Subject: Linear axis for our modular desktop machine

Hello,

We sell a desktop machine that its owner converts between 3D printing, laser engraving and light routing. Each machine needs five linear axes, and we want a single enclosed, motor-driven axis module for all positions. Some lie flat. Two stand upright side by side and share their load. We need 50,000 modules a year, built under contract and sold under our brand.

Travel is 356 mm at up to 100 mm/s, with 125 N of thrust and 5 kg on the carriage. Users also lean on the machine, so allow 150 N pressing down on one side of the carriage, 32 mm off centre and midway along it. Lost motion should stay below 0.1 mm. Wood dust, chips and smoke settle on everything, and must not reach the drive or guides.

The module may be 550 mm long without its cable, 55 x 55 mm in the body, and 90 mm wide and 60 mm high over the carriage. It should weigh under 2 kg.

Our brackets are fixed:
- carriage: M4 clearance holes in rows 28 and 36 mm either side of centre, six per row at 8 mm pitch
- both sides: M4 threads at 32 mm pitch, 4 mm above the underside
- underside: M4 threads at 32 mm pitch in two rows 40 mm apart, so one module bolts across another's carriage
- each end: four M4 threads on a 24 mm square

The machine supplies 24 V, at most 36 W per axis, plus CAN, step, direction and enable, through our eight-core flat cable, 5 x 2.4 mm. People will tug that cable; allow 50 N.

We are aiming at 50 euros a module, assembled and tested. The maker will be a general contract manufacturer: metal cutting, sheet work, plastics, casting, printing, electronics and assembly in house or close by, with the usual suppliers of profiles, springs, belts, gears, rails, bearings, motors and fasteners.

Regards,
Product manager, desktop machines

## Design

**What the carriage has to survive**

Three loads matter. The 5 kg payload is 49 N. The 125 N thrust may act at the carriage's face, 30 mm above the screw, which pitches the carriage with 3.75 N m. The hand puts 150 N at 32 mm off centre, or 4.8 N m of roll. Payload alone would allow a very light guide; the hand and the pitch decide it.

**Fitting the drive into 550 mm**

Travel, a 48 mm carriage and 1 mm of overrun at each end take 406 mm. A motor beside the screw would save length, but 42 mm of motor next to the 40 mm wide channel that the carriage needs breaks the 55 mm body. The motor therefore goes in line, inside the housing, with its driver board behind it. That takes 58 mm, and two 16 mm end caps bring the module to 496 mm.

A standard motor with a coupling and a separate thrust bearing would add about 45 mm. It would just fit, but it adds pieces that the 50 euro aim does not welcome. A linear stepper with the screw fixed in its rotor needs neither.

**Screw, belt and motor torque**

A belt on a 20-tooth, 2 mm pitch pulley has a radius of 6.4 mm. With an estimated 8 N of drag, 133 N needs 0.85 N m, twice what a 40 mm long NEMA 17 motor gives, so a belt needs a reducer. A screw with 2 mm lead would have to turn at 3,000 rpm, where a stepper has little torque left.

A Tr8 x 8 screw turns at 750 rpm. At 66% efficiency it needs 133 x 0.008 / (2π x 0.66) = 0.26 N m. The motor gives 0.4 N m at low speed and an estimated 0.3 N m at 750 rpm. There is no encoder: cost rules it out, and the axis counts steps from a home switch.

The motor's preloaded bearings take the thrust, rated 330 N against 125 N. The far end runs in a 625 bearing and floats, so the screw can grow. As a pinned column 414 mm long with a 5.5 mm core, the screw buckles near 500 N. The brass nut is matched to 0.04 mm of backlash. It floats 0.4 mm each way until its screws are tightened with the carriage at home, where the screw centres it.

**Guiding on rods that cannot sag**

Two free 8 mm rods across 406 mm would sag 0.8 mm under the payload, with simply supported ends. A ground profile rail is stiff but takes a large share of the price. Instead, two hardened 5 mm rods lie along the housing walls and the aluminium supports them over their whole length. A mandrel beds them at their spacing and rolls the lips of their grooves over them.

Four gothic-groove rollers, 34 mm apart along the axis, run between the rods. The hand puts 195 N on the near rod, or 98 N a roller. Pitch from the thrust adds 3,750 / 34 / 2 = 55 N. With 12 N of payload the total is 165 N, against an axial rating of 250 N. The groove bears at 40 degrees, so this also brings 165 / tan 40° = 197 N radially, against 600 N. Added up, that is 0.66 + 0.33 = 0.99 of the ratings, which leaves no margin. Rods and screw share one plane, so thrust at the nut causes no pitch of its own.

Two rollers sit on fixed axles. The other two are tied to a steel bar that a cone-point screw wedges outward. One hole in the housing floor gives a key access to that screw and to both axles, so play can be removed with the carriage in place.

**One profile for the body**

The housing is a 48 mm square extrusion in 6063-T6. Folded sheet would need separate rod seats and threaded blocks; a profile carries both, and at 50,000 a year its die costs little per piece. Thick lower corners take the brackets' M4 threads. The underside holes sit half a pitch from the side holes, because otherwise they would cross.

The 11 mm slot is milled and stops 1.5 mm before the motor pocket, so the tube stays closed round the motor. The pocket leaves 1.25 mm of wall under the grooves and 0.95 mm under the magnetic tapes.

The carriage is also an extrusion, with plate, neck and slider in one piece and no joint between them. The end caps and motor mount are die-cast in A380, since hollows, bosses and pilots come free from the die. Machining is left for the bearing's seat, the strip clamps' seats, the mount's motor face, bore and foot, and the threads.

**Keeping dust out of the slot**

A brush seal lets fine dust through. Bellows need folded length at both ends and suit a laser badly. A steel strip, 16 mm wide and 0.08 mm thick, covers the slot and lies on two magnetic tapes. It rises through the carriage in a shallow wave of 26 mm radius, which bends it to 195,000 x 0.08 / 52.1 = 300 MPa.

Acetal guides lift the strip over the carriage's bridge, nylon shoes lay it down again, and felt pads wipe it. The shoes snap out, so felt and strip can be changed.

**Board, wires and the tugged cable**

The board stands on four spacers behind the motor, over an insulating film, with a thermal pad to the motor's end. No wire moves: the home switch sits on the motor mount, and its leads run along the housing wall. The flat cable has a moulded collar that sits in a pocket of the cap, so a pull ends there and not at the plug. A small retainer closes the pocket from below.

**Putting it together**

1. Rods and tapes go into the housing.
2. The carriage, built aside, runs in from the far end and its rollers are preloaded through the floor.
3. The drive, with switch and board, slides in from the cable end until the mount meets the pocket's shoulder. Two screws from below hold it.
4. The nut is wound on from the far end and tightened at home. The bearing cap follows, with the carriage beside it.
5. The cable is plugged in and its cap and retainer are fitted.
6. The strip is threaded through the carriage, the shoes snap in, and both ends are clamped.

**Check against the brief**

- Travel: met, 356 mm.
- Thrust and speed together: to be tested. The torque margin at 100 mm/s is only about 0.3 to 0.26 N m.
- Payload of 5 kg: met for a load centred on the carriage, at 12 N a roller against 250 N. An overhanging load is to be tested, and an upright module needs power to hold 5 kg.
- Hand load: open, to be tested with stronger rollers. With full thrust the rollers have no margin. With the hand 20 mm from the carriage's middle along the axis, hand, payload and full thrust would put 209 N axially and 249 N radially on one roller, which is too much together. Rollers with higher ratings are needed before release. If the carriage's 3 mm bridge carried the hand alone, it would see 150 x 27.2 / 25.7 = 159 MPa beside the neck, against 170 MPa proof strength. Half the payload on that wing would make it 185 MPa. The plate above shares the load, but how much is to be worked out and tested; if it is too little, the bridge must be made stronger.
- Lost motion: to be tested; the nut contributes 0.04 mm.
- Length: met, 496 mm of 550 mm.
- Body: met, 48 mm square, 50 mm high over the clamp screws, within 55 mm.
- Over the carriage: met, 80 mm wide and 54 mm high, within 90 and 60 mm.
- Mass: estimated 1.7 kg, to be weighed.
- Power: about 35 W by calculation (20 shaft, 9 windings, 3 iron, 3 board); to be tested.
- Bracket holes: met. Carriage: 4.3 mm holes 28 and 36 mm off centre, six a row at 8 mm. Sides: M4 at 32 mm, 4 mm up. Underside: M4 at 32 mm, rows 40 mm apart. Ends: four M4 on a 24 mm square.
- Cable: the eight cores are enough for 24 V, ground, the CAN pair, step, direction and enable; the signals are to be tested.
- Dust and the 50 N cable pull: to be tested. The strip gives no sealed rating.
- Price: not costed; suppliers' quotes have to be set against the 50 euros. The rolled-in rods, the linear stepper without encoder or coupling, and the cast and extruded pieces serve it.

Three further points stay open. The steep screw can be driven backwards, so an upright module without power lets more than about 3 kg sink; the shared pair relies on each taking half. A sinking tool can trap fingers, so a two-pole relay on the driver board shorts the motor's windings when power or the enable signal goes. The board holds its contacts open only while it is enabled and above 18 V, since the turning motor itself feeds back about 15 V at 100 mm/s and could otherwise keep them open. Even on a frictionless screw, where 5 kg gives 0.062 N m, the shorted motor (0.4 N m at 2.1 A, 1.9 ohm) should let it creep down at only about 4 mm/s; this is to be tested. If the buyer allows no creep, upright modules need a brake. Lost steps go unnoticed until the next homing; whether that calls for an encoder is a question to the buyer. And the slot leaves the housing softer in twist than a closed tube; its twist under the hand's 4.8 N m has yet to be calculated.

design.py (build123d, millimetres) builds the pieces and their assembly, and ends with product, the parts list, where each made piece names the folder of its shop programs. Its other words: bodies: what moves as one, the first standing still; joins: how the copies of a body hold; joints: a tree, each at 0 in the pose drawn; flexible: thin and springy; couples: gears, screws, belts and cables; followers: pushed along until they touch; cables: drawn only; order: each copy with the way it comes from, and how far; show: about six seconds of the product at work; set: formed after fitting; bends: pressed aside as the other moves; part_of: the larger machine; in_place: wound, tied or threaded where it sits; carries: the load of its use; yearly: how many are made in a year; spec: the ratings, loads, sizes and flows of such a product; drives: what moves each axis; tools: tool points with their payload; unit: two parts of one bought reducer or screw. Part 1 of 2:

FILE: design.py
"""Enclosed linear axis module: 356 mm of travel on a Tr8 x 8 screw, with motor and driver inside."""

from math import acos, cos, degrees, radians, sin, sqrt, tan

from build123d import *


# The module lies along x, cable end toward +x. Heights in sections are counted from the screw's axis.

# Housing, outside
LENGTH = 464
BODY = 48
HALF = BODY / 2
END = LENGTH / 2
CORNER_R = 1.2
GROOVE_FROM, GROOVE_TO, GROOVE_DEPTH = 8, 16, 1.5
DECK = HALF - GROOVE_DEPTH
HOLE_PITCH, SIDE_HOLES, HOLE_ROW = 32, 14, 20
CAP_SCREW_SQUARE = 40
MOUNTING_THREAD, CAP_THREAD = 7, 11
SHORT_THREAD, SHORT_RUN_OUT = 5, 1.5  # keeps the holes beside the motor blind
TAPE_W, TAPE_Y = 3, 7.1
TAPE_T, TAPE_PLAY = 0.3, 0.15

# Housing, inside
INSIDE, ROOF, ROOF_CHAMFER = 20, 19.5, 5
BOSS, BOSS_CHAMFER = 13, 2
SLOT = 11
ROD_D, ROD_Y = 5, 20
ROD_LIP, ROD_LIP_HALF = 1.1, 3.8
OPEN_LIP, OPEN_ANGLE = 1.3, 10  # the lips as extruded, before they are rolled onto the rod
KEY_Y, KEY_Z, KEY_T, KEY_PLAY = 16.6, 8.5, 1.6, 0.6  # a rib on one wall lets the carriage in one way round only
WIRE_WAY_Z, WIRE_WAY_W, WIRE_WAY_Y = -6.1, 3.2, 22.6
POCKET_HALF, POCKET_DIAGONAL, POCKET_R = 21.25, 25, 7.2
POCKET_DEPTH, REGISTER_DEPTH = 56, 2.5
SHOULDER_X = END - POCKET_DEPTH
SLOT_END = SHOULDER_X - 1.5  # the roof stays closed over the motor
ROD_LENGTH, ROD_SHORT, ROD_LEAD, ROD_TIP_D = 407, 0.5, 1.5, 4.2
COUNTERBORE_D, COUNTERBORE_DEPTH = 6.5, 1.8
ACCESS_D, BLANKING_HEAD_D, BLANKING_HEAD_H, BLANKING_L, BLANKING_GRIP = 5, 6, 1, 2.5, 0.4  # the key's way to the preload, and its plug

# End caps
CAP_T, CAP_SEAT = 16, 11
CAP_NOTCH_AT, CAP_NOTCH_R = 22.5, 8.2
FACE_SQUARE = 24
RELIEF_W, RELIEF_DEPTH, RELIEF_L, RELIEF_R = 12, 3.3, 6, 1.5  # the notch under each end face
FACE_THREAD = 6.5
CLAMP_SEAT, CLAMP_SEAT_W = 9, 21
DRAFT, CORE_DRAFT = 1, 2.5
CAP_FLOOR, CAP_ROOF, CAP_CORNER = 3, 18, 32
CAP_BOSS_D, CAP_ROOM_R = 7, 1
PILOT_L, PILOT_T, PILOT_H, PILOT_PLAY = 4, 2.2, 2, 0.25
BEARING_BORE, BEARING_D, BEARING_W = 5, 16, 5  # ball bearing 625
BEARING_SEAT_D, BEARING_RACE_D = BEARING_D + 0.03, 8.5  # a gap for retaining compound
BEARING_SUNK, BEARING_BOSS_D, BEARING_RELIEF_D, RIB_T = 0.5, 21, 13.5, 2
CAST_STOCK, LEAD_IN = 0.4, 0.4
CAP_SILL, CAP_SILL_W = 16, 14  # over the cable's collar

# Dust strip and its clamps
STRIP_W = 16
STRIP_T = 0.08  # with rounded edges; bent to the wave's radius it bears 300 MPa
WAVE_R, WAVE_ANGLE, WAVE_FLAT = 26, 24, 3  # the strip's wave inside the carriage
CLAMP_L, CLAMP_T, CLAMP_R = 8.5, 1.2, 1
CLAMP_SCREW_GAP = 9
CLAMP_AT = CLAMP_L / 2
STRIP_END = END + CLAMP_L
STRIP_SLOT = 4.4  # takes up the slack

# Carriage
TRAVEL, OVERRUN = 356, 1
CARRIAGE_X = -102.5
PLATE_L, PLATE_W, PLATE_TOP, WING_T, PLATE_R = 48, 80, 30, 3, 3
PLATE_GROOVE_FROM, PLATE_GROOVE_TO = 12, 20
WING_PITCH, WING_HOLES, WING_ROW, WING_HOLE_D = 8, 6, 32, 4.3  # clearance for M4
LEG_Y, LEG_FOOT = 14.3, 23
WINDOW_W, WINDOW_TOP = 20, 28.7
BRIDGE_TOP, BRIDGE_L, NECK_W = 26, 18, 9.6
BRIDGE_CHAMFER, BRIDGE_CHAMFER_W, BRIDGE_CHAMFER_R = 1, 15.6, 1.5
SLIDER_HALF, SLIDER_TOP, SLIDER_UNDER, SLIDER_CHAMFER = 18, 15, 4.6, 2
SHELF_Y, SHELF_TOP, SEAT_Z = 6.8, 12, 5
LUG_W, LUG_L, LUG_BOTTOM = 14, 14, -13.4
NUT_WAY_W, NUT_WAY_TOP, NUT_BORE = 11.2, 12.4, 11
END_POCKET_R, END_POCKET_TOP, CARRIAGE_THREAD = 3.1, 28.5, 8
FAR_X = -END + PLATE_L / 2 + OVERRUN
HOME_X = FAR_X + TRAVEL
ACCESS_X = CARRIAGE_X

# Double-row rollers 4 x 13 x 7 and what carries them
ROLLER_BORE, ROLLER_D, ROLLER_W, ROLLER_HUB_D, ROLLER_HUB_W = 4, 13, 6, 7, 7
FLANK_R, CONTACT_ANGLE = 2.7, 40  # a gothic groove, which bears on the rod with both flanks
ROLLER_X, ROLLER_Y = 17, 12
SPACER_D, SPACER_BORE = 11, 4.2
SPACER_T = SEAT_Z - ROLLER_HUB_W / 2
AXLE_D, AXLE_SHOULDER, AXLE_L, AXLE_THREAD = 3.9, 6.4, 19.5, 12
AXLE_HEAD_D, AXLE_HEAD_H, AXLE_KEY, AXLE_SOCKET = 6.6, 2.8, 2.5, 1.8
AXLE_BLANK_D = 3.55
SET_HOLE_D = 5  # the two set axles can move 0.5 each way
BAR_L, BAR_FROM, BAR_TO, BAR_T, BAR_R, BAR_NOTCH_W = 44, 7.5, 17, 4, 2, 4.5
PRELOAD_SCREW_L, CONE_TIP_D, CONE_BEARS_D = 8, 1, 2  # ISO 4027 M4

# Strip guides, shoes and wipers
WIPER_T, WIPER_R, WIPER_SQUEEZE = 4, 0.5, 1.1  # the felt is squeezed 15%
WIPER_H = WINDOW_TOP - DECK - STRIP_T + WIPER_SQUEEZE
GUIDE_PLAY, RAMP_W, SADDLE_FROM, RAMP_LAND, TONGUE_FROM = 0.2, 15, 2, 0.8, 13
GUIDE_LUG_W, GUIDE_LUG_T, GUIDE_LUG_H, GUIDE_SCREW_Z, GUIDE_SLOT_R = 9, 2, 7.6, 18, 1.7
RAIL_W, RAIL_H, RAIL_WEB = 1.3, 1.2, 3.5
CATCH_X, CATCH_H, CATCH_LAND, CATCH_ANGLE, CATCH_LEAD, CATCH_PLAY = 11.4, 0.6, 0.5, 70, 25, 0.05
SHOE_W, SHOE_FROM, SHOE_WALL, SHOE_LIFT, SHOE_PLAY, ARM_T = 14.8, 12, 1.3, 0.2, 0.1, 1.2
GUIDE_END, GUIDE_HALF = PLATE_L / 2 - WIPER_T, WINDOW_W / 2 - GUIDE_PLAY
ARM_TOP = RAIL_H + CATCH_H + CATCH_PLAY + ARM_T

# NEMA 17 linear stepper with a Tr8 x 8 screw and a flange nut
MOTOR_W, MOTOR_L, MOTOR_CORNER_D, MOTOR_SQUARE = 42, 40, 49.5, 31
MOTOR_PILOT_D, MOTOR_PILOT_H, MOTOR_THREAD = 22, 2, 4.5
MOTOR_BELL, STATOR_W, ROTOR_D, MOTOR_LEADS_Z = 9, 41.6, 22, 16.8
LOCK_RING_D, LOCK_RING_H = 15, 1  # clamps the motor's thrust bearings
SCREW_D, LEAD, JOURNAL_L = 8, 8, 8
NUT_D, NUT_L, FLANGE_D, FLANGE_T, FLANGE_FLATS = 10.2, 15, 22, 3.5, 10.4
NUT_HOLES, NUT_HOLE_D = 16, 3.8  # until its screws are tight, the nut floats 0.4 each way

# Motor mount
MOUNT_T, MOUNT_WEB, MOUNT_PLAY, MOUNT_RIM = 6, 4, 0.2, 0.7
MOUNT_PAD, MOUNT_PAD_L, MOUNT_PAD_Z, STOP_PAD_L, STOP_PAD_Z = 4, 9, 1.5, 16, 14.5
FOOT_W, FOOT_T, FOOT_L = 20, 5, 35.5
FOOT_LEAD, FOOT_LEAD_ANGLE = 1.6, 30  # lifts the foot out of the pocket onto the housing's floor
LEAD_NOTCH_W, LEAD_NOTCH_DEPTH = 2, 2
FOOT_SCREWS, FOOT_SEAT_FROM, SWITCH_SEAT_FROM = (11, 29.5), 5, 9
MOTOR_X = SHOULDER_X + MOUNT_T
STOP_X = HOME_X + PLATE_L / 2 + OVERRUN

# Home switch
SWITCH_W, SWITCH_L, SWITCH_T, SWITCH_HOLES, SWITCH_HOLE_BACK = 19.8, 10.2, 6.4, 9.5, 2.9
PLUNGER_D, PLUNGER_OUT, PLUNGER_IN, PLUNGER_PRESSED, PLUNGER_Y = 2.4, 3.5, 2, 1.2, 2.3
TERMINAL_PITCH, TERMINAL_L = 8, 3.5
SWITCH_X = HOME_X + LUG_L / 2 - PLUNGER_PRESSED + PLUNGER_OUT
SWITCH_SCREW_X = SWITCH_X + SWITCH_L - SWITCH_HOLE_BACK
FOOT_TOP = -INSIDE + FOOT_T

# Driver board
BOARD_HALF, BOARD_DIAGONAL, BOARD_T, BOARD_HOLE_D = 20.5, 24.6, 1.6, 3.2
BOARD_NOTCH_W, BOARD_NOTCH_Z = 10, 15
FILM_T, STANDOFF_D, STANDOFF_H = 0.25, 5, 3
PAD_W, PAD_H, PAD_T, PAD_R, PAD_Z, PAD_PLAY = 18, 10, 4, 1, 1, 1
BOARD_X = MOTOR_X + MOTOR_L + FILM_T + STANDOFF_H
PIN_PITCH, PIN_ROW_OFF, SOCKET_H, SOCKET_FLOOR, PLUG_PROUD, PLUG_GRIP = 2, 0.55, 6, 1.5, 2, 0.04
CABLE_SOCKET, MOTOR_SOCKET, SWITCH_SOCKET = (0, -7.5), (0, 11), (12.5, -3)
RELAY_W, RELAY_L, RELAY_H, RELAY_AT = 6, 10, 5.65, (-12, 0)  # its top reaches into the cable cap's hollow
CORE_D, CORE_PITCH, MOTOR_WIRE_D, GROMMET_H = 0.8, 1, 1, 1.5
LEAD_TAPE_L, LEAD_TAPE_W, LEAD_TAPE_T = 20, 11, 0.1
LEADS_Y = MOTOR_W / 2 + CORE_PITCH / 2

# Flat cable and its retainer
CABLE_W, CABLE_T = 5, 2.4
CABLE_BEND_R, CABLE_OUT = 8, 70
PLUG_L, PLUG_W, PLUG_H, PLUG_NOSE, PLUG_PITCH = 20, 14, 10, 8, 2.5
JACKET_FROM, COLLAR_L, COLLAR_W, COLLAR_H, COLLAR_PLAY = 0.5, 2.5, 9, 3.6, 0.2
RETAINER_L, RETAINER_T, RETAINER_W, RETAINER_SCREW_GAP, RETAINER_SCREW_AT = 10, 3, 19, 10, 6.2
RETAINER_RIB, RETAINER_SUNK, CABLE_WAY_W = 0.6, 0.2, CABLE_W + 0.6
SEAT_DRAFT, WAY_RAMP_FROM = 1.5, 13.2
CABLE_Z = RETAINER_T + CABLE_T / 2

# ISO metric threads: pitch and clearance hole
PITCH = {2: 0.4, 3: 0.5, 4: 0.7}
CLEARANCE = {2: 2.4, 3: 3.4, 4: 4.5}
RUN_OUT = 2  # pitches drilled past a thread's end
DRILL_POINT, WASHER_T = 118, 0.5
ON_FLOOR = (Align.CENTER, Align.CENTER, Align.MIN)
HANGING = (Align.CENTER, Align.CENTER, Align.MAX)

SIDE_HOLE_X = [(k - (SIDE_HOLES - 1) / 2) * HOLE_PITCH for k in range(SIDE_HOLES)]
UNDER_HOLE_X = [x + HOLE_PITCH / 2 for x in SIDE_HOLE_X[:-1]]  # match the next module's carriage
FOOT_SCREW_X = [MOTOR_X - along for along in FOOT_SCREWS]
FIXED_ROLLERS = [(x, -ROLLER_Y) for x in (-ROLLER_X, ROLLER_X)]
SET_ROLLERS = [(x, ROLLER_Y) for x in (-ROLLER_X, ROLLER_X)]


# ---------------------------------------------------------------- shared outlines and holes

def square(side):
    return [(u * side / 2, v * side / 2) for u, v in ((1, 1), (-1, 1), (-1, -1), (1, -1))]


def both_sides(points):
    return points + [(-u, v) for u, v in reversed(points)]


def octagon(half, diagonal):
    short = diagonal * sqrt(2) - half
    return both_sides([(short, -half), (half, -short), (half, short), (short, half)])


def point_length(d):
    return d / 2 / tan(radians(DRILL_POINT / 2))


def drill_depth(size, thread, run_out=RUN_OUT):
    return thread + run_out * PITCH[size]


def turned(*profile):
    """A solid of revolution about z from (radius, z) corners."""
    with BuildPart() as solid:
        with BuildSketch(Plane.XZ):
            Polygon(*profile, align=None)
        revolve(axis=Axis.Z)
    return solid.part


def tapped_hole(size, thread, run_out=RUN_OUT, through=False):
    """The room of a tapped hole with a chamfered mouth, from z = 0 down."""
    r, core, lead = size / 2, (size - PITCH[size]) / 2, size / 20
    mouth = [(0, 0), (r + lead, 0), (r, -lead), (r, -thread)]
    if through:
        return turned(*mouth, (0, -thread))
    deep = drill_depth(size, thread, run_out)
    return turned(*mouth, (core, -thread), (core, -deep), (0, -deep - point_length(2 * core)))


def countersink_d(size):
    return 2.24 * size  # ISO 10642


def body_outline(top_ridge):
    """The grooved square that housing and caps share."""
    ridge = [(GROOVE_FROM + GROOVE_DEPTH, DECK), (GROOVE_FROM, HALF)]
    groove = [(GROOVE_TO, HALF), (GROOVE_TO - GROOVE_DEPTH, DECK), *ridge]
    side = [(v, u) for u, v in groove]
    points = [(u, -v) for u, v in reversed(groove)] + [(HALF, -HALF)] + [(u, -v) for u, v in side]
    points += side[::-1] + [(HALF, HALF)] + (groove if top_ridge else groove[:2])
    with BuildSketch() as outline:
        Polygon(*both_sides(points), align=None)
        fillet([v for v in outline.vertices() if min(abs(v.X), abs(v.Y)) > DECK], CORNER_R)
    return outline.sketch


def pocket_outline(play=0):
    with BuildSketch() as outline:
        Polygon(*octagon(POCKET_HALF - play, POCKET_DIAGONAL - play), align=None)
        fillet(outline.vertices(), POCKET_R - play)
    return outline.sketch


# ---------------------------------------------------------------- housing and rods

def rod_seat(rolled):
    """A rod's groove. As extruded it opens toward the middle. After slotting, a mandrel is drawn through the housing:
    it beds both rods at their spacing, within 0.02, and rolls the lips onto them."""
    r, lean = ROD_D / 2, radians(OPEN_ANGLE)
    with BuildSketch() as seat:
        Circle(r)
        if not rolled:
            flank = [(r * sin(lean), r * cos(lean)), (-r, r / cos(lean) + r * tan(lean))]
            Polygon(*flank, *[(u, -v) for u, v in reversed(flank)], align=None)
    return seat.sketch


def housing_section(rolled):
    """The extruded profile, a closed hollow; the slot is milled into it."""
    outline, seat, lip = body_outline(top_ridge=False), rod_seat(rolled), ROD_LIP if rolled else OPEN_LIP
    foot = ROD_LIP_HALF + ROD_LIP
    with BuildSketch() as room:
        Polygon(*both_sides([
            (BOSS, -INSIDE), (BOSS, -BOSS - BOSS_CHAMFER), (BOSS + BOSS_CHAMFER, -BOSS), (INSIDE, -BOSS),
            (INSIDE, -foot), (INSIDE - lip, lip - foot), (INSIDE - lip, foot - lip), (INSIDE, foot),
            (INSIDE, ROOF - ROOF_CHAMFER), (INSIDE - ROOF_CHAMFER, ROOF)]), align=None)
        fillet([v for v in room.vertices() if abs(v.Y) > GROOVE_FROM], 1)
        with Locations((KEY_Y, KEY_Z)):
            RectangleRounded(HALF - KEY_Y, KEY_T, 0.6, align=(Align.MIN, Align.CENTER), mode=Mode.SUBTRACT)
    with BuildSketch() as section:
        add(outline)
        add(room.sketch, mode=Mode.SUBTRACT)
        with Locations((-TAPE_Y, DECK), (TAPE_Y, DECK)):
            Rectangle(TAPE_W + 2 * TAPE_PLAY, 2 * TAPE_T, mode=Mode.SUBTRACT)
        with PolarLocations(ROD_Y, 2):
            add(seat, mode=Mode.SUBTRACT)
        with Locations((0, WIRE_WAY_Z)):
            RectangleRounded(2 * WIRE_WAY_Y, WIRE_WAY_W, 0.5, mode=Mode.SUBTRACT)
    return section.sketch


def by_depth(row):
    """A row of mounting holes as (places, thread, run-out): the deep ones, and the short ones beside the motor's pocket."""
    return [([x for x in row if x < SHOULDER_X], MOUNTING_THREAD, RUN_OUT), ([x for x in row if x >= SHOULDER_X], SHORT_THREAD, SHORT_RUN_OUT)]


def make_housing(rolled=True):
    section, pocket, mouth = housing_section(rolled), pocket_outline(), pocket_outline(-LEAD_IN)
    cap_hole = tapped_hole(4, CAP_THREAD)
    side_holes, under_holes = ([(places, tapped_hole(4, *depths)) for places, *depths in by_depth(row)] for row in (SIDE_HOLE_X, UNDER_HOLE_X))
    underside = Plane((0, 0, -HALF), x_dir=(1, 0, 0), z_dir=(0, 0, -1))
    with BuildPart() as housing:
        with BuildSketch(Plane.YZ):
            add(section)
        extrude(amount=END, both=True)
        with BuildSketch(Plane.XY.offset(DECK)):
            SlotCenterPoint((-END, 0), (SLOT_END - SLOT / 2, 0), SLOT)
        extrude(amount=ROOF - DECK, mode=Mode.SUBTRACT)
        for way, depth in ((1, POCKET_DEPTH), (-1, REGISTER_DEPTH)):
            end_face = Plane((way * END, 0, 0), x_dir=(0, way, 0), z_dir=(way, 0, 0))
            with BuildSketch(end_face):
                add(pocket)
            extrude(amount=-depth, mode=Mode.SUBTRACT)
            for outline, sunk in ((mouth, 0), (pocket, LEAD_IN)):
                with BuildSketch(end_face.offset(-sunk)):
                    add(outline)
            loft(ruled=True, mode=Mode.SUBTRACT)
            with Locations(end_face), Locations(*square(CAP_SCREW_SQUARE)):
                add(cap_hole, mode=Mode.SUBTRACT)
        for places, mounting_hole in side_holes:
            with Locations(*[Plane((x, way * HALF, -HOLE_ROW), z_dir=(0, way, 0)) for x in places for way in (1, -1)]):
                add(mounting_hole, mode=Mode.SUBTRACT)
        with Locations(underside):
            for places, mounting_hole in under_holes:
                with Locations(*[(x, y) for x in places for y in (-HOLE_ROW, HOLE_ROW)]):
                    add(mounting_hole, mode=Mode.SUBTRACT)
            with Locations(*[(x, 0) for x in FOOT_SCREW_X]):
                CounterBoreHole(CLEARANCE[3] / 2, COUNTERBORE_D / 2, COUNTERBORE_DEPTH, HALF - INSIDE + 1)
            with Locations((ACCESS_X, -ROLLER_Y)):
                CounterBoreHole(ACCESS_D / 2, COUNTERBORE_D / 2, GROOVE_DEPTH, HALF - BOSS)
    return housing.part


def make_blanking_plug():
    with BuildPart() as plug:
        Cylinder(BLANKING_HEAD_D / 2, BLANKING_HEAD_H, align=ON_FLOOR)
        Cylinder((ACCESS_D + BLANKING_GRIP) / 2, BLANKING_L, align=HANGING)
        chamfer(plug.edges().group_by(Axis.Z)[0], LEAD_IN)
    return plug.part


def make_guide_rod():
    r = ROD_D / 2
    with BuildPart() as rod:
        Cylinder(r, ROD_LENGTH, align=ON_FLOOR)
        for z, way in ((0, 1), (ROD_LENGTH, -1)):
            with BuildSketch(Plane.XZ):
                Polygon((ROD_TIP_D / 2, z), (r, z), (r, z + way * ROD_LEAD), align=None)
            revolve(axis=Axis.Z, mode=Mode.SUBTRACT)
    return rod.part


def make_magnetic_tape():
    with BuildPart() as tape:
        Box(LENGTH, TAPE_W, TAPE_T, align=HANGING)
    return tape.part


# ---------------------------------------------------------------- end caps: z = 0 on the housing's end, y up

def cored_pocket(mouth):
    with BuildPart() as pocket:
        extrude(mouth, amount=CAP_T - CAP_FLOOR, dir=(0, 0, 1))
        draft(pocket.faces().filter_by(Plane.XY, reverse=True), Plane.XY, CORE_DRAFT)
        fillet([edge for edge in pocket.edges() if edge.center().Z > CAP_ROOM_R], CAP_ROOM_R)
    return pocket.part


def cap_pockets(bearing):
    """The hollow side of a cap, round the bosses of the face's holes; in the far cap, ribs tie these to the bearing's boss."""
    with BuildSketch() as mouths:
        Polygon(*both_sides([(CAP_CORNER - CAP_ROOF, -CAP_ROOF), (INSIDE, INSIDE - CAP_CORNER),
                             (INSIDE, CAP_CORNER - INSIDE), (CAP_CORNER - CAP_ROOF, CAP_ROOF)]), align=None)
        with PolarLocations(FACE_SQUARE / sqrt(2) + CAP_BOSS_D / 2, 4, 45):
            SlotCenterToCenter(CAP_BOSS_D, CAP_BOSS_D, mode=Mode.SUBTRACT)
        if bearing:
            Circle(BEARING_BOSS_D / 2, mode=Mode.SUBTRACT)
            with PolarLocations(FACE_SQUARE / 2, 4, 45):
                Rectangle(FACE_SQUARE / 2, RIB_T, mode=Mode.SUBTRACT)
        else:
            with Locations((0, -CAP_ROOF)):
                Rectangle(CAP_SILL_W, 2 * (CAP_ROOF - CAP_SILL), mode=Mode.SUBTRACT)
    return [cored_pocket(mouth) for mouth in mouths.faces()]


def cap_screw_core():
    """The cored clearance hole of a corner screw."""
    r = CLEARANCE[4] / 2
    return turned((0, 0), (r + CAP_SEAT * tan(radians(CORE_DRAFT)), 0), (r, CAP_SEAT), (0, CAP_SEAT))


def corner_notch():
    """The recess in which a corner screw's head sits."""
    with BuildPart() as notch:
        with BuildSketch(Plane.XY.offset(CAP_T)):
            Circle(CAP_NOTCH_R)
        extrude(amount=CAP_SEAT - CAP_T, taper=2 * DRAFT)
        fillet(notch.edges().group_by(Axis.Z)[0], 0.5)
    return notch.part


def cap_shell(pockets):
    """What the two cap castings have in common."""
    outline, notch, screw_core = body_outline(top_ridge=True), corner_notch(), cap_screw_core()
    with BuildPart() as shell:
        with BuildSketch():
            add(outline)
        extrude(amount=CAP_T, taper=DRAFT)  # draft for the die
        with Locations(*square(2 * CAP_NOTCH_AT)):
            add(notch, mode=Mode.SUBTRACT)
        with BuildSketch(Plane.XY.offset(CAP_T)):
            with Locations((0, -HALF)):
                RectangleRounded(RELIEF_W, 2 * RELIEF_DEPTH, RELIEF_R)
        extrude(amount=-RELIEF_L, taper=SEAT_DRAFT, mode=Mode.SUBTRACT)
        add(pockets, mode=Mode.SUBTRACT)
        with Locations(*square(CAP_SCREW_SQUARE)):
            add(screw_core, mode=Mode.SUBTRACT)
        with BuildSketch():
            with PolarLocations(POCKET_DIAGONAL - PILOT_PLAY - PILOT_T / 2, 4, 45):
                Rectangle(PILOT_T, PILOT_L)
        extrude(amount=-PILOT_H, taper=DRAFT)
        chamfer(shell.edges().group_by(Axis.Z)[0], LEAD_IN)
    return shell.part


def finish_cap(casting):
    """The clamp's seat, its two M3 holes, and the four M4 holes that fix the module on end."""
    face_hole, clamp_hole = tapped_hole(4, FACE_THREAD), tapped_hole(3, DECK - CAP_ROOF + 1, through=True)
    with BuildPart() as cap:
        add(casting)
        with Locations((0, DECK, 0)):
            Box(CLAMP_SEAT_W, 2 * GROOVE_DEPTH, CLAMP_SEAT,
                align=(Align.CENTER, Align.MIN, Align.MIN), mode=Mode.SUBTRACT)
        with Locations(*[Plane((u * CLAMP_SCREW_GAP / 2, DECK, CLAMP_AT), z_dir=(0, 1, 0)) for u in (-1, 1)]):
            add(clamp_hole, mode=Mode.SUBTRACT)
        with Locations((0, 0, CAP_T)), Locations(*square(FACE_SQUARE)):
            add(face_hole, mode=Mode.SUBTRACT)
    return cap.part


def bearing_core():
    """The bearing's seat as cast, with stock, and the room for the screw's end behind it."""
    deep, slope = CAP_T - CAP_FLOOR, tan(radians(CORE_DRAFT))
    seat, bore, relief = BEARING_SUNK + BEARING_W - CAST_STOCK, BEARING_D / 2 - CAST_STOCK, BEARING_RELIEF_D / 2
    with BuildPart() as core:
        Cone(bore, bore - seat * slope, seat, align=ON_FLOOR)
        with Locations((0, 0, seat)):
            Cone(relief, relief - (deep - seat) * slope, deep - seat, align=ON_FLOOR)
        fillet(core.edges().group_by(Axis.Z)[-1], 1)
    return core.part


def bearing_cap_casting():
    shell, core = cap_shell(cap_pockets(bearing=True)), bearing_core()
    with BuildPart() as casting:
        add(shell)
        add(core, mode=Mode.SUBTRACT)
    return casting.part


def make_bearing_cap():
    finished = finish_cap(bearing_cap_casting())
    with BuildPart() as cap:
        add(finished)
        Cylinder(BEARING_SEAT_D / 2, BEARING_SUNK + BEARING_W, align=ON_FLOOR, mode=Mode.SUBTRACT)
        Cone(BEARING_SEAT_D / 2 + LEAD_IN, BEARING_SEAT_D / 2, LEAD_IN, align=ON_FLOOR, mode=Mode.SUBTRACT)
    return cap.part


def retainer_room():
    """The recess in the cable cap's underside; above it the collar's pocket, and the cable's way, whose roof slopes down to the end face."""
    roof = RETAINER_T + CABLE_T + COLLAR_PLAY
    ramp = Plane((0, RELIEF_DEPTH - HALF, CAP_T), x_dir=(1, 0, 0), z_dir=(0, CAP_T - WAY_RAMP_FROM, RETAINER_T + CABLE_T - RELIEF_DEPTH))
    with BuildPart() as room:
        for wide, high, long, corner in ((CABLE_WAY_W + 0.6, roof + 0.2, CAP_T, 0.8), (RETAINER_W + 0.8, RETAINER_T, RETAINER_L, 0.6),
                                         (COLLAR_W + 2 * COLLAR_PLAY, CABLE_Z + COLLAR_H / 2 + COLLAR_PLAY, JACKET_FROM + COLLAR_L, 0.6)):
            with BuildSketch():
                with Locations((0, -HALF)):
                    RectangleRounded(wide, 2 * high, corner)
            extrude(amount=long, taper=SEAT_DRAFT)
        split(bisect_by=ramp, keep=Keep.BOTTOM)
    return room.part


def cable_cap_casting():
    shell, recess = cap_shell(cap_pockets(bearing=False)), retainer_room()
    with BuildPart() as casting:
        add(shell)
        add(recess, mode=Mode.SUBTRACT)
    return casting.part


def make_cable_cap():
    finished = finish_cap(cable_cap_casting())
    with BuildPart() as cap:
        add(finished)
        with Locations(*[Plane((u * RETAINER_SCREW_GAP / 2, -HALF, RETAINER_SCREW_AT), z_dir=(0, -1, 0)) for u in (-1, 1)]):
            Cylinder(1, HALF - CAP_SILL + 1, align=HANGING, mode=Mode.SUBTRACT)  # M2
    return cap.part


def make_cable_retainer():
    """z = 0 is its outer face, y runs along the cable. Its back slopes with the cap's draft."""
    length, thick = RETAINER_L - RETAINER_SUNK, RETAINER_T - RETAINER_SUNK
    back, screws = Plane((0, -RETAINER_L / 2, thick)).rotated((-SEAT_DRAFT, 0, 0)), RETAINER_SCREW_AT - RETAINER_L / 2
    with BuildPart() as retainer:
        with BuildSketch(Plane.XZ):
            Polygon(*both_sides([(GROOVE_FROM, 0), (RETAINER_W / 2, GROOVE_DEPTH), (RETAINER_W / 2, RETAINER_T)]), align=None)
        extrude(amount=length / 2, both=True)
        split(bisect_by=back, keep=Keep.BOTTOM)
        with BuildSketch(Plane.YZ):
            with Locations((screws, thick - 0.4)):
                Trapezoid(3, RETAINER_RIB + 0.4, 45, align=(Align.CENTER, Align.MIN))
        extrude(amount=CABLE_W / 2 - 0.5, both=True)
        with Locations((0, JACKET_FROM + COLLAR_L - RETAINER_L / 2, CABLE_Z - COLLAR_H / 2 - RETAINER_SUNK)):
            Box(COLLAR_W + 2 * COLLAR_PLAY, RETAINER_L, COLLAR_H, align=(Align.CENTER, Align.MAX, Align.MIN), mode=Mode.SUBTRACT)
        with Locations(*[Plane((u * RETAINER_SCREW_GAP / 2, screws, 0), z_dir=(0, 0, -1)) for u in (-1, 1)]):
            CounterSinkHole(CLEARANCE[2] / 2, countersink_d(2) / 2, RETAINER_T, 90)
    return retainer.part


def make_cable():
    """Flat eight-core cable with its overmoulded plug, and the collar that takes a pull; z = 0 is the floor and x = 0 the housing's end."""
    high, low = CABLE_Z, CABLE_T / 2
    sweep_angle = degrees(acos(1 - (high - low) / (2 * CABLE_BEND_R)))
    plug_x = CAP_T + CABLE_OUT
    with BuildPart() as cable:
        with BuildLine(Plane.XZ) as path:
            gripped = Line((JACKET_FROM, high), (RETAINER_L, high))
            down = JernArc(gripped @ 1, gripped % 1, CABLE_BEND_R, -sweep_angle)
            level = JernArc(down @ 1, down % 1, CABLE_BEND_R, sweep_angle)
            Line(level @ 1, (plug_x, low))
        with BuildSketch(Plane.YZ.offset(JACKET_FROM)):
            with Locations((0, high)):
                SlotOverall(CABLE_W, CABLE_T)
        sweep(path=path.line)
        with BuildSketch(Plane.YZ.offset(JACKET_FROM)):
            with Locations((0, high)):
                RectangleRounded(COLLAR_W, COLLAR_H, 0.6)
        extrude(amount=COLLAR_L)
        for x, w, h in ((plug_x - 0.5, CABLE_W + 2, CABLE_T + 2), (plug_x + PLUG_NOSE, PLUG_W, PLUG_H)):
            with BuildSketch(Plane.YZ.offset(x)):
                RectangleRounded(w, h, 1.5, align=(Align.CENTER, Align.MIN))
        loft()
        with BuildSketch(Plane.YZ.offset(plug_x + PLUG_NOSE)):
            RectangleRounded(PLUG_W, PLUG_H, 1.5, align=(Align.CENTER, Align.MIN))
        extrude(amount=PLUG_L - PLUG_NOSE)
        with BuildSketch(Plane.YZ.offset(plug_x + PLUG_L)):
            with Locations((0, PLUG_H / 2)):
                RectangleRounded(PLUG_W - 2, PLUG_H - 3.5, 0.6)
                with GridLocations(PLUG_PITCH, PLUG_PITCH, 4, 2):
                    Rectangle(1.4, 1.4, mode=Mode.SUBTRACT)
            with Locations((0, PLUG_H - 1.5)):
                Rectangle(3, 1.5)  # key
        extrude(amount=PLUG_NOSE)
    return cable.part


# ---------------------------------------------------------------- dust strip

def wave_half_length():
    return (2 * WAVE_R + STRIP_T) * sin(radians(WAVE_ANGLE)) + WAVE_FLAT * cos(radians(WAVE_ANGLE))


def wave_height():
    return (2 * WAVE_R + STRIP_T) * (1 - cos(radians(WAVE_ANGLE))) + WAVE_FLAT * sin(radians(WAVE_ANGLE))


def strip_side(start, end, centre):
    """The strip seen from the side, underside on y = 0. The wave is elastic and travels with the carriage."""
    bend = WAVE_R + STRIP_T / 2
    with BuildSketch() as side:
        with BuildLine():
            run = Line((start, STRIP_T / 2), (centre - wave_half_length(), STRIP_T / 2))
            for turn, flat in ((WAVE_ANGLE, WAVE_FLAT), (-2 * WAVE_ANGLE, WAVE_FLAT), (WAVE_ANGLE, end - centre - wave_half_length())):
                arc = JernArc(run @ 1, run % 1, bend, turn)
                run = Line(arc @ 1, arc @ 1 + (arc % 1) * flat)
        trace(line_width=STRIP_T)
    return side.sketch


def make_dust_strip():
    side = strip_side(-STRIP_END, STRIP_END, CARRIAGE_X)
    with BuildPart() as strip:
        with BuildSketch(Plane.XZ):
            add(side)
        extrude(amount=STRIP_W / 2, both=True)
        with BuildSketch():
            with Locations((-END - CLAMP_AT, 0)), GridLocations(0, CLAMP_SCREW_GAP, 1, 2):
                Circle(CLEARANCE[3] / 2)
            with Locations((END + CLAMP_AT, 0)), GridLocations(0, CLAMP_SCREW_GAP, 1, 2):
                SlotOverall(STRIP_SLOT, CLEARANCE[3])
        extrude(amount=STRIP_T, mode=Mode.SUBTRACT)
    return strip.part


def make_strip_clamp():
    with BuildPart() as clamp:
        with BuildSketch():
            RectangleRounded(CLAMP_L, STRIP_W, CLAMP_R)
            with GridLocations(0, CLAMP_SCREW_GAP, 1, 2):
                Circle(CLEARANCE[3] / 2, mode=Mode.SUBTRACT)
        extrude(amount=CLAMP_T)
    return clamp.part


# ---------------------------------------------------------------- carriage

def carriage_section():
    """One extrusion: the winged plate, the window for the strip, the neck through the slot, the slider, and the lug with the nut's bore."""
    wing, dip = PLATE_TOP - WING_T, GROOVE_DEPTH
    plate = [(NECK_W / 2, SLIDER_TOP), (NECK_W / 2, LEG_FOOT), (LEG_Y, LEG_FOOT), (LEG_Y, wing - dip),
             (PLATE_GROOVE_TO - 0.5, wing - dip), (PLATE_GROOVE_TO - 0.5 + dip, wing), (PLATE_W / 2, wing), (PLATE_W / 2, PLATE_TOP),
             (PLATE_GROOVE_TO, PLATE_TOP), (PLATE_GROOVE_TO - dip, PLATE_TOP - dip),
             (PLATE_GROOVE_FROM + dip, PLATE_TOP - dip), (PLATE_GROOVE_FROM, PLATE_TOP)]
    lug = [(LUG_W / 2, LUG_BOTTOM), (LUG_W / 2, SLIDER_UNDER), (SLIDER_HALF, SLIDER_UNDER)]
    keyway = [(y, KEY_Z + way * (KEY_T / 2 + KEY_PLAY)) for way in (-1, 1) for y in (SLIDER_HALF, KEY_Y - KEY_PLAY)[::-way]]
    set_side = lug + keyway + [(SLIDER_HALF, SHELF_TOP), (SHELF_Y, SHELF_TOP), (SHELF_Y, SLIDER_TOP)] + plate
    fixed_side = lug + [(SLIDER_HALF, SLIDER_TOP - SLIDER_CHAMFER), (SLIDER_HALF - SLIDER_CHAMFER, SLIDER_TOP)] + plate
    with BuildSketch() as section:
        Polygon(*set_side, *[(-y, z) for y, z in reversed(fixed_side)], align=None)
        with Locations((0, BRIDGE_TOP)):
            RectangleRounded(WINDOW_W, WINDOW_TOP - BRIDGE_TOP, 0.4, align=(Align.CENTER, Align.MIN), mode=Mode.SUBTRACT)
        Circle(NUT_BORE / 2, mode=Mode.SUBTRACT)
    return section.sketch


def bridge_chamfer():
    """Breaks the bridge's edge under the guide's saddle; z = 0 on the bridge's end."""
    with BuildPart() as room:
        with BuildSketch(Plane.YZ):
            Polygon((-BRIDGE_CHAMFER_R, 0), (0, -BRIDGE_CHAMFER_R), (BRIDGE_CHAMFER_R, 0), align=None)
        extrude(amount=BRIDGE_CHAMFER_W / 2, both=True)
        with GridLocations(BRIDGE_CHAMFER_W, 0, 2, 1):
            Cone(0, BRIDGE_CHAMFER_R, BRIDGE_CHAMFER_R, align=HANGING)
    return room.part


def make_carriage():
    section, edge_break = carriage_section(), bridge_chamfer()
    screw_hole = tapped_hole(3, CARRIAGE_THREAD)
    axle_hole, preload_hole = tapped_hole(4, SLIDER_TOP - SEAT_Z, through=True), tapped_hole(4, SHELF_TOP - SLIDER_UNDER, through=True)
    with BuildPart() as carriage:
        with BuildSketch(Plane.YZ):
            add(section)
        extrude(amount=PLATE_L / 2, both=True)
        fillet([e for e in carriage.edges().filter_by(Axis.Z) if abs(e.center().Y) > WING_ROW], PLATE_R)
        with BuildSketch(Plane.XY.offset(PLATE_TOP)):
            with Locations((0, WING_ROW), (0, -WING_ROW)), GridLocations(WING_PITCH, WING_PITCH, WING_HOLES, 2):
                Circle(WING_HOLE_D / 2)
        extrude(amount=-WING_T, mode=Mode.SUBTRACT)
        for way in (1, -1):
            # bridge and neck are cut back for the strip's wave, the lug for the rollers
            bridge_end = Plane((way * BRIDGE_L / 2, 0, 0), x_dir=(0, way, 0), z_dir=(way, 0, 0))
            with BuildSketch(bridge_end):
                with Locations((0, SLIDER_TOP)):
                    RectangleRounded(WINDOW_W, END_POCKET_TOP - SLIDER_TOP, END_POCKET_R, align=(Align.CENTER, Align.MIN))
                with Locations((0, SEAT_Z)):
                    Rectangle(2 * SLIDER_HALF, SEAT_Z - SLIDER_UNDER, align=(Align.CENTER, Align.MAX))
            extrude(amount=PLATE_L / 2, mode=Mode.SUBTRACT)
            with BuildSketch(bridge_end.offset((LUG_L - BRIDGE_L) / 2)):
                with Locations((0, SLIDER_UNDER)):
                    Rectangle(LUG_W, SLIDER_UNDER - LUG_BOTTOM, align=(Align.CENTER, Align.MAX))
            extrude(amount=PLATE_L / 2, mode=Mode.SUBTRACT)
            with Locations(bridge_end), Locations((0, GUIDE_SCREW_Z)):
                add(screw_hole, mode=Mode.SUBTRACT)
            with Locations(bridge_end), Locations((0, BRIDGE_TOP + BRIDGE_CHAMFER_R - BRIDGE_CHAMFER)):
                add(edge_break, mode=Mode.SUBTRACT)
        nut_seat = Plane((-LUG_L / 2, 0, 0), x_dir=(0, -1, 0), z_dir=(-1, 0, 0))
        with BuildSketch(nut_seat):
            RectangleRounded(NUT_WAY_W, 2 * NUT_WAY_TOP, END_POCKET_R)
        extrude(amount=PLATE_L / 2, mode=Mode.SUBTRACT)
        with Locations(nut_seat), GridLocations(0, NUT_HOLES, 1, 2):
            add(screw_hole, mode=Mode.SUBTRACT)
        with Locations(*[Plane((x, y, SEAT_Z), z_dir=(0, 0, -1)) for x, y in FIXED_ROLLERS]):
            add(axle_hole, mode=Mode.SUBTRACT)
        with Locations(*[(x, y, SEAT_Z) for x, y in SET_ROLLERS]):
            Cylinder(SET_HOLE_D / 2, SHELF_TOP - SEAT_Z, align=ON_FLOOR, mode=Mode.SUBTRACT)
        with Locations(Plane((0, ROLLER_Y, SLIDER_UNDER), z_dir=(0, 0, -1))):
            add(preload_hole, mode=Mode.SUBTRACT)
    return carriage.part


def make_roller_hub():
    with BuildPart() as hub:
        Cylinder(ROLLER_HUB_D / 2, ROLLER_HUB_W)
        Hole(ROLLER_BORE / 2)
    return hub.part


def make_roller():
    off, contact = FLANK_R - ROD_D / 2, radians(CONTACT_ANGLE)
    with BuildPart() as roller:
        Cylinder(ROLLER_D / 2, ROLLER_W)
        chamfer(roller.edges().filter_by(GeomType.CIRCLE), 0.3)
        Hole(ROLLER_HUB_D / 2)
        with BuildSketch(Plane.XZ):
            for way, mode in ((1, Mode.ADD), (-1, Mode.INTERSECT)):
                with Locations((ROD_Y - ROLLER_Y + off * cos(contact), way * off * sin(contact))):
                    Circle(FLANK_R, mode=mode)
        revolve(axis=Axis.Z, mode=Mode.SUBTRACT)
    return roller.part


def make_roller_spacer():
    with BuildPart() as spacer:
        Cylinder(SPACER_D / 2, SPACER_T, align=ON_FLOOR)
        Hole(SPACER_BORE / 2)
    return spacer.part


def axle_profile(thread_r):
    """Head under z = 0, plain shoulder for the roller, M4 end."""
    head, blank = AXLE_HEAD_D / 2, AXLE_BLANK_D / 2
    thread = [(blank, AXLE_L - AXLE_THREAD), (thread_r, AXLE_L - AXLE_THREAD)] if thread_r > blank else []
    return [(0, -AXLE_HEAD_H), (head - 0.3, -AXLE_HEAD_H), (head, 0.3 - AXLE_HEAD_H), (head, 0), (AXLE_D / 2, 0),
            (AXLE_D / 2, AXLE_SHOULDER), (blank, AXLE_SHOULDER + 0.4), *thread,
            (thread_r, AXLE_L - 0.4), (thread_r - 0.3, AXLE_L), (0, AXLE_L)]


def make_roller_axle():
    with BuildPart() as axle:
        with BuildSketch(Plane.XZ):
            Polygon(*axle_profile(2), align=None)
        revolve(axis=Axis.Z)
        with BuildSketch(Plane.XY.offset(-AXLE_HEAD_H)):
            RegularPolygon(AXLE_KEY / 2, 6, major_radius=False)
        extrude(amount=AXLE_SOCKET, mode=Mode.SUBTRACT)
    return axle.part


def bar_outline():
    """y = 0 on the line of its axles."""
    with BuildSketch() as outline:
        with Locations((0, BAR_FROM - ROLLER_Y)):
            RectangleRounded(BAR_L, BAR_TO - BAR_FROM, BAR_R, align=(Align.CENTER, Align.MIN))
        with Locations((0, CONE_BEARS_D / 2)):
            RectangleRounded(BAR_NOTCH_W, 2 * BAR_NOTCH_W, BAR_NOTCH_W / 2 - 0.05, align=(Align.CENTER, Align.MAX), mode=Mode.SUBTRACT)
        fillet([v for v in outline.vertices().group_by(Axis.Y)[0] if abs(v.X) < BAR_NOTCH_W], BAR_R)
    return outline.sketch


def make_preload_bar():
    """The nut of both set axles. The preload screw's cone bears in its notch and wedges both rollers onto their rod; the axles then clamp it."""
    outline = bar_outline()
    with BuildPart() as bar:
        with BuildSketch():
            add(outline)
        extrude(amount=BAR_T)
        with GridLocations(2 * ROLLER_X, 0, 2, 1):
            Hole(2)  # M4
    return bar.part


def make_preload_screw():
    """ISO 4027 M4, cone point; z = 0 at the socket."""
    tip = CONE_TIP_D / 2
    with BuildPart() as screw:
        with BuildSketch(Plane.XZ):
            Polygon((0, -PRELOAD_SCREW_L), (tip, -PRELOAD_SCREW_L), (2, 2 - tip - PRELOAD_SCREW_L), (2, -LEAD_IN), (2 - LEAD_IN, 0), (0, 0), align=None)
        revolve(axis=Axis.Z)
        with BuildSketch():
            RegularPolygon(1, 6, major_radius=False)
        extrude(amount=-2.5, mode=Mode.SUBTRACT)
    return screw.part


# Strip guide and shoe: x = 0 is the carriage's middle, z = 0 the foot of its legs

def ramp_height(x):
    """The guide's top: the wave's crest, and from there its slope, straight down into the slot."""
    slope, centre = radians(WAVE_ANGLE), DECK - LEG_FOOT + wave_height() - WAVE_R
    return centre + (sqrt(WAVE_R ** 2 - x ** 2) if x < WAVE_R * sin(slope) else WAVE_R / cos(slope) - x * tan(slope))


def ramp_side(end, underside):
    crest_end = WAVE_R * sin(radians(WAVE_ANGLE))
    crest = [(x, ramp_height(x)) for x in (SADDLE_FROM, BRIDGE_L / 2, crest_end)]
    saddle = BRIDGE_TOP - LEG_FOOT
    with BuildSketch() as side:
        with BuildLine():
            ThreePointArc(*crest)
            Polyline(crest[-1], (end, ramp_height(end)), *underside, (BRIDGE_L / 2, 0), (BRIDGE_L / 2, saddle - BRIDGE_CHAMFER),
                     (BRIDGE_L / 2 - BRIDGE_CHAMFER, saddle), (SADDLE_FROM, saddle), crest[0])
        make_face()
    return side.sketch


def catch_side(x, z, way):
    """A tooth that stands on z with its steep face at x; way 1 on the guide's rail, -1 under the shoe's arm."""
    steep, lead = CATCH_H / tan(radians(CATCH_ANGLE)), CATCH_H / tan(radians(CATCH_LEAD))
    corners = ((0, 0), (steep + CATCH_LAND + lead, 0), (steep + CATCH_LAND, CATCH_H), (steep, CATCH_H))
    return [(x + way * along, z + way * up) for along, up in corners]


def make_strip_guide():
    """Its tongue starts below the deck and leads the strip's end up through the window; its saddle carries the wave's crest.
    Two rails beside the strip carry the shoe and hold it by their teeth."""
    start, lean = BRIDGE_L / 2, GUIDE_LUG_H * tan(radians(DRAFT))
    ramp_end = TONGUE_FROM + (ramp_height(TONGUE_FROM) - RAMP_LAND) / tan(radians(WAVE_ANGLE))
    ramp = ramp_side(ramp_end, [(ramp_end, 0)])
    tongue = ramp_side(GUIDE_END, [(GUIDE_END, ramp_height(GUIDE_END) - RAMP_LAND), (TONGUE_FROM, 0)])
    screw_z = GUIDE_SCREW_Z - LEG_FOOT
    with BuildPart() as guide:
        for side, wide in ((ramp, RAMP_W), (tongue, GUIDE_LUG_W)):
            with BuildSketch(Plane.XZ):
                add(side)
            extrude(amount=wide / 2, both=True)
        with Locations((start, 0)):
            Box(RAIL_WEB, 2 * GUIDE_HALF, RAIL_H, align=(Align.MIN, Align.CENTER, Align.MIN))
        for way in (1, -1):
            with BuildSketch(Plane.XZ.offset(way * (GUIDE_HALF - RAIL_W / 2))):
                with Locations((start, 0)):
                    Rectangle(GUIDE_END - start, RAIL_H, align=(Align.MIN, Align.MIN))
                Polygon(*catch_side(CATCH_X, RAIL_H, 1), align=None)
            extrude(amount=RAIL_W / 2, both=True)
        for z, less in ((0, 0), (-GUIDE_LUG_H, lean)):
            with BuildSketch(Plane.XY.offset(z)):
                with Locations((start, 0)):
                    Rectangle(GUIDE_LUG_T, GUIDE_LUG_W - 2 * less, align=(Align.MIN, Align.CENTER))
        loft()
        with BuildSketch(Plane.YZ.offset(start)):
            with Locations((0, screw_z)):
                Circle(GUIDE_SLOT_R)
            Polygon(*both_sides([(GUIDE_SLOT_R + lean, -GUIDE_LUG_H), (GUIDE_SLOT_R, screw_z)]), align=None)
        extrude(amount=GUIDE_LUG_T, mode=Mode.SUBTRACT)
    return guide.part


def sole_height(x):
    """The shoe's underside, which follows the foot of the wave."""
    return DECK - LEG_FOOT + STRIP_T + SHOE_LIFT + WAVE_R - sqrt(WAVE_R ** 2 - (wave_half_length() - x) ** 2)


def shoe_hollow():
    start, end, top = SHOE_FROM + SHOE_WALL, GUIDE_END - SHOE_WALL, WINDOW_TOP - SHOE_PLAY - LEG_FOOT
    floor = Plane((end, 0, sole_height(end) + SHOE_WALL), z_dir=(sole_height(start) - sole_height(end), 0, end - start))
    with BuildPart() as hollow:
        with BuildSketch(Plane.XY.offset(top)):
            with Locations(((start + end) / 2, 0)):
                RectangleRounded(end - start, SHOE_W - 2 * SHOE_WALL, 0.8)
        extrude(amount=-top, taper=DRAFT)
        split(bisect_by=floor, keep=Keep.TOP)
    return hollow.part


def make_strip_shoe():
    """Goes into the carriage's mouth after the strip, with the wiper on its back, and lays the strip down on its own radius.
    Its arms snap behind the guide's teeth, and let go at a pull of about 20 N."""
    hollow, top, under = shoe_hollow(), WINDOW_TOP - SHOE_PLAY - LEG_FOOT, ARM_TOP - ARM_T
    toe = SHOE_FROM + 1
    sole = [(x, sole_height(x)) for x in (toe, (toe + GUIDE_END) / 2, GUIDE_END)]
    hook = catch_side(CATCH_X + CATCH_H / tan(radians(CATCH_ANGLE)), under, -1)
    with BuildPart() as shoe:
        with BuildSketch(Plane.XZ):
            with BuildLine():
                ThreePointArc(*sole)
                Polyline(sole[-1], (GUIDE_END, top), (SHOE_FROM, top), (SHOE_FROM, ARM_TOP), sole[0])
            make_face()
        extrude(amount=SHOE_W / 2, both=True)
        with Locations((GUIDE_END, 0, RAIL_H)):
            Box(SHOE_WALL, 2 * GUIDE_HALF, top - RAIL_H, align=(Align.MAX, Align.CENTER, Align.MIN))
        for way in (1, -1):
            with BuildSketch(Plane.XZ.offset(way * (GUIDE_HALF - RAIL_W / 2))):
                Polygon(hook[1], hook[2], hook[3], hook[0], (GUIDE_END, under), (GUIDE_END, ARM_TOP), (hook[1][0], ARM_TOP), align=None)
            extrude(amount=RAIL_W / 2, both=True)
        add(hollow, mode=Mode.SUBTRACT)
    return shoe.part


def make_wiper():
    with BuildPart() as wiper:
        with BuildSketch():
            RectangleRounded(WINDOW_W, WIPER_H, WIPER_R, align=(Align.CENTER, Align.MAX))
        extrude(amount=WIPER_T)
    return wiper.part


# ---------------------------------------------------------------- drive: z = 0 on the motor's face, z toward the carriage, y up

def make_motor():
    with BuildPart() as motor:
        for z, length, wide in ((0, MOTOR_BELL, MOTOR_W), (-MOTOR_BELL, MOTOR_L - 2 * MOTOR_BELL, STATOR_W),
                                (MOTOR_BELL - MOTOR_L, MOTOR_BELL, MOTOR_W)):
            with BuildSketch(Plane.XY.offset(z)) as frame:
                Rectangle(wide, wide)
                Circle(MOTOR_CORNER_D / 2, mode=Mode.INTERSECT)
                fillet(frame.vertices(), 4)
            extrude(amount=-length)
        Cylinder(MOTOR_PILOT_D / 2 - 0.02, MOTOR_PILOT_H, align=ON_FLOOR)
        with Locations((0, MOTOR_LEADS_Z, -MOTOR_L)):
            Box(BOARD_NOTCH_W - 2, 2.6, GROMMET_H, align=HANGING)  # grommet of the four leads
        with Locations((0, 0, MOTOR_PILOT_H + LOCK_RING_H)):
            Cylinder(LOCK_RING_D / 2, LOCK_RING_H, align=HANGING)
            Cylinder(SCREW_D / 2 + 0.02, MOTOR_L + LOCK_RING_H, align=HANGING, mode=Mode.SUBTRACT)
        with Locations((0, 0, -MOTOR_L / 2)):
            Cylinder(ROTOR_D / 2 + 0.1, MOTOR_L - 2 * MOTOR_BELL + 0.1, mode=Mode.SUBTRACT)
        for z in (-MOTOR_THREAD, -MOTOR_L):
            with Locations(*[(u, v, z) for u, v in square(MOTOR_SQUARE)]):
                Cylinder(1.5, MOTOR_THREAD, align=ON_FLOOR, mode=Mode.SUBTRACT)
    return motor.part


def make_lead_screw():
    """The rotor with its screw, whose far end is turned down for the bearing."""
    tip = MOTOR_X + END + BEARING_SUNK + BEARING_W + 1
    with BuildPart() as screw:
        with Locations((0, 0, MOTOR_PILOT_H + 1 - MOTOR_L)):
            Cylinder(SCREW_D / 2, tip - JOURNAL_L + MOTOR_L - MOTOR_PILOT_H - 1, align=ON_FLOOR)
        chamfer(screw.edges().group_by(Axis.Z)[-1], 1)
        with Locations((0, 0, tip)):
            Cylinder(BEARING_BORE / 2 - 0.005, JOURNAL_L, align=HANGING)
        chamfer(screw.edges().group_by(Axis.Z)[-1], 0.5)
        with Locations((0, 0, -MOTOR_L / 2)):
            Cylinder(ROTOR_D / 2, MOTOR_L - 2 * MOTOR_BELL)
    return screw.part

def make_drive_nut():
    with BuildPart() as nut:
        with BuildSketch():
            Circle(FLANGE_D / 2)
            Rectangle(FLANGE_FLATS, FLANGE_D, mode=Mode.INTERSECT)
            with GridLocations(0, NUT_HOLES, 1, 2):
                Circle(NUT_HOLE_D / 2, mode=Mode.SUBTRACT)
        extrude(amount=FLANGE_T)
        with Locations((0, 0, FLANGE_T)):
            Cylinder(NUT_D / 2, NUT_L, align=HANGING)
        chamfer(nut.edges().group_by(Axis.Z)[0], LEAD_IN)
        Hole(SCREW_D / 2 + 0.02)
    return nut.part


def mount_cores():
    """The pilot bore, with stock, and the four holes for the motor's screws."""
    high = MOUNT_WEB + CAST_STOCK
    bore, hole, taper = MOTOR_PILOT_D / 2 - CAST_STOCK, CLEARANCE[3] / 2 + 0.05, high * tan(radians(CORE_DRAFT))
    with BuildPart() as cores:
        with Locations((0, 0, -CAST_STOCK)):
            Cone(bore, bore - taper, high, align=ON_FLOOR)
            with Locations(*square(MOTOR_SQUARE)):
                Cone(hole + taper, hole, high, align=ON_FLOOR)
    return cores.part


def motor_mount_casting():
    """The mount as cast, with stock on the motor's face and on both faces of the foot."""
    outline, cores, edge = pocket_outline(MOUNT_PLAY), mount_cores(), POCKET_HALF - MOUNT_PLAY
    inside_rim, lean = pocket_outline(MOUNT_RIM / 2), (FOOT_L + CAST_STOCK) * tan(radians(DRAFT))
    with BuildPart() as casting:
        with BuildSketch(Plane.XY.offset(-CAST_STOCK)):
            add(outline)
        extrude(amount=MOUNT_WEB + CAST_STOCK, taper=DRAFT)
        with BuildSketch(Plane.XY.offset(-CAST_STOCK)) as foot:
            with Locations((0, -edge)):
                Rectangle(FOOT_W + 2 * lean, edge + FOOT_TOP + lean + CAST_STOCK, align=(Align.CENTER, Align.MIN))
            fillet(foot.vertices().group_by(Axis.Y)[-1], 1.2)
        extrude(amount=FOOT_L + CAST_STOCK, taper=DRAFT)
        with BuildSketch(Plane.XY.offset(MOUNT_WEB)):
            with Locations((0, MOUNT_PAD_Z)), GridLocations(2 * (edge - MOUNT_RIM) - MOUNT_PAD, 0, 2, 1):
                RectangleRounded(MOUNT_PAD, MOUNT_PAD_L, 1)
        extrude(amount=MOUNT_T - MOUNT_WEB, taper=CORE_DRAFT)
        with BuildSketch(Plane.XY.offset(MOUNT_WEB)):
            with Locations((0, STOP_PAD_Z)):
                RectangleRounded(STOP_PAD_L, MOUNT_PAD, 1)
        extrude(amount=MOTOR_X - STOP_X - MOUNT_WEB, taper=CORE_DRAFT)
        web = casting.faces().filter_by(Plane.XY).sort_by(SortBy.AREA)[-2]
        fillet([root for root in web.edges() if inside_rim.is_inside((root.center().X, root.center().Y))], 0.5)
        add(cores, mode=Mode.SUBTRACT)
        with BuildSketch(Plane.XY.offset(MOUNT_WEB)):  # holds the switch's leads in line with their groove
            with Locations((-edge, WIRE_WAY_Z)):
                RectangleRounded(2 * LEAD_NOTCH_DEPTH, LEAD_NOTCH_W, 0.8)
        extrude(amount=-MOUNT_WEB - CAST_STOCK, taper=DRAFT, mode=Mode.SUBTRACT)
        split(bisect_by=Plane((0, FOOT_LEAD - INSIDE, FOOT_L)).rotated((90 - FOOT_LEAD_ANGLE, 0, 0)), keep=Keep.BOTTOM)
    return casting.part


def make_motor_mount():
    casting = motor_mount_casting()
    foot_hole, switch_hole = tapped_hole(3, FOOT_T, through=True), tapped_hole(2, FOOT_T, through=True)
    with BuildPart() as mount:
        add(casting)
        split(bisect_by=Plane.XY, keep=Keep.TOP)
        Cylinder(MOTOR_PILOT_D / 2, MOUNT_WEB, align=ON_FLOOR, mode=Mode.SUBTRACT)
        Cone(MOTOR_PILOT_D / 2 + LEAD_IN, MOTOR_PILOT_D / 2, LEAD_IN, align=ON_FLOOR, mode=Mode.SUBTRACT)
        with Locations((0, -INSIDE, FOOT_SEAT_FROM)):
            Box(2 * FOOT_W, 2, FOOT_L, align=(Align.CENTER, Align.MAX, Align.MIN), mode=Mode.SUBTRACT)
        with Locations((0, FOOT_TOP, SWITCH_SEAT_FROM)):
            Box(2 * FOOT_W, 2, FOOT_L, align=(Align.CENTER, Align.MIN, Align.MIN), mode=Mode.SUBTRACT)
        with Locations(*[Plane((0, -INSIDE, along), z_dir=(0, -1, 0)) for along in FOOT_SCREWS]):
            add(foot_hole, mode=Mode.SUBTRACT)
        with Locations(*[Plane((u * SWITCH_HOLES / 2, -INSIDE, MOTOR_X - SWITCH_SCREW_X), z_dir=(0, -1, 0)) for u in (-1, 1)]):
            add(switch_hole, mode=Mode.SUBTRACT)
    return mount.part


def make_bearing_ring(bore, outside):
    with BuildPart() as ring:
        Cylinder(outside / 2, BEARING_W, align=ON_FLOOR)
        Hole(bore / 2)
    return ring.part


def make_home_switch():
    """Lies on its side; x = 0 is the face with the plunger."""
    with BuildPart() as switch:
        Box(SWITCH_L, SWITCH_W, SWITCH_T, align=(Align.MIN, Align.CENTER, Align.MIN))
        with Locations((SWITCH_L - SWITCH_HOLE_BACK, 0)), GridLocations(0, SWITCH_HOLES, 1, 2):
            Hole(1.15)
        with Locations((SWITCH_L, 0, SWITCH_T / 2)), GridLocations(0, TERMINAL_PITCH, 1, 3):
            Box(TERMINAL_L, 0.5, 1.8, align=(Align.MIN, Align.CENTER, Align.CENTER))
        with BuildSketch(Plane.YZ):
            with Locations((PLUNGER_Y, SWITCH_T / 2)):
                Circle(PLUNGER_D / 2 + 0.05)
        extrude(amount=PLUNGER_IN + PLUNGER_OUT, mode=Mode.SUBTRACT)
    return switch.part


def make_switch_plunger():
    with BuildPart() as plunger:
        with BuildSketch(Plane.YZ.offset(-PLUNGER_OUT)):
            Circle(PLUNGER_D / 2)
        extrude(amount=PLUNGER_OUT + PLUNGER_IN)
        fillet(plunger.edges().group_by(Axis.X)[0], 0.5)
    return plunger.part


# ---------------------------------------------------------------- electrics: z toward the cable cap, y up

def board_outline():
    with BuildSketch() as outline:
        Polygon(*octagon(BOARD_HALF, BOARD_DIAGONAL), align=None)
        with Locations((0, BOARD_HALF)):
            RectangleRounded(BOARD_NOTCH_W, 2 * (BOARD_HALF - BOARD_NOTCH_Z), 1, mode=Mode.SUBTRACT)
    return outline.sketch


def make_driver_board():
    outline = board_outline()
    with BuildPart() as board:
        with BuildSketch():
            add(outline)
            with Locations(*square(MOTOR_SQUARE)):
                Circle(BOARD_HOLE_D / 2, mode=Mode.SUBTRACT)
        extrude(amount=BOARD_T)
    return board.part


def make_insulator():
    outline = board_outline()
    with BuildPart() as film:
        with BuildSketch():
            add(outline)
            with Locations(*square(MOTOR_SQUARE)):
                Circle(BOARD_HOLE_D / 2, mode=Mode.SUBTRACT)
            with Locations((0, PAD_Z)):
                RectangleRounded(PAD_W + PAD_PLAY, PAD_H + PAD_PLAY, PAD_R, mode=Mode.SUBTRACT)
        extrude(amount=FILM_T)
    return film.part


def make_thermal_pad():
    with BuildPart() as pad:
        with BuildSketch():
            RectangleRounded(PAD_W, PAD_H, PAD_R)
        extrude(amount=PAD_T)
    return pad.part


def make_board_spacer():
    with BuildPart() as spacer:
        Cylinder(STANDOFF_D / 2, STANDOFF_H, align=ON_FLOOR)
        Hole(BOARD_HOLE_D / 2)
    return spacer.part
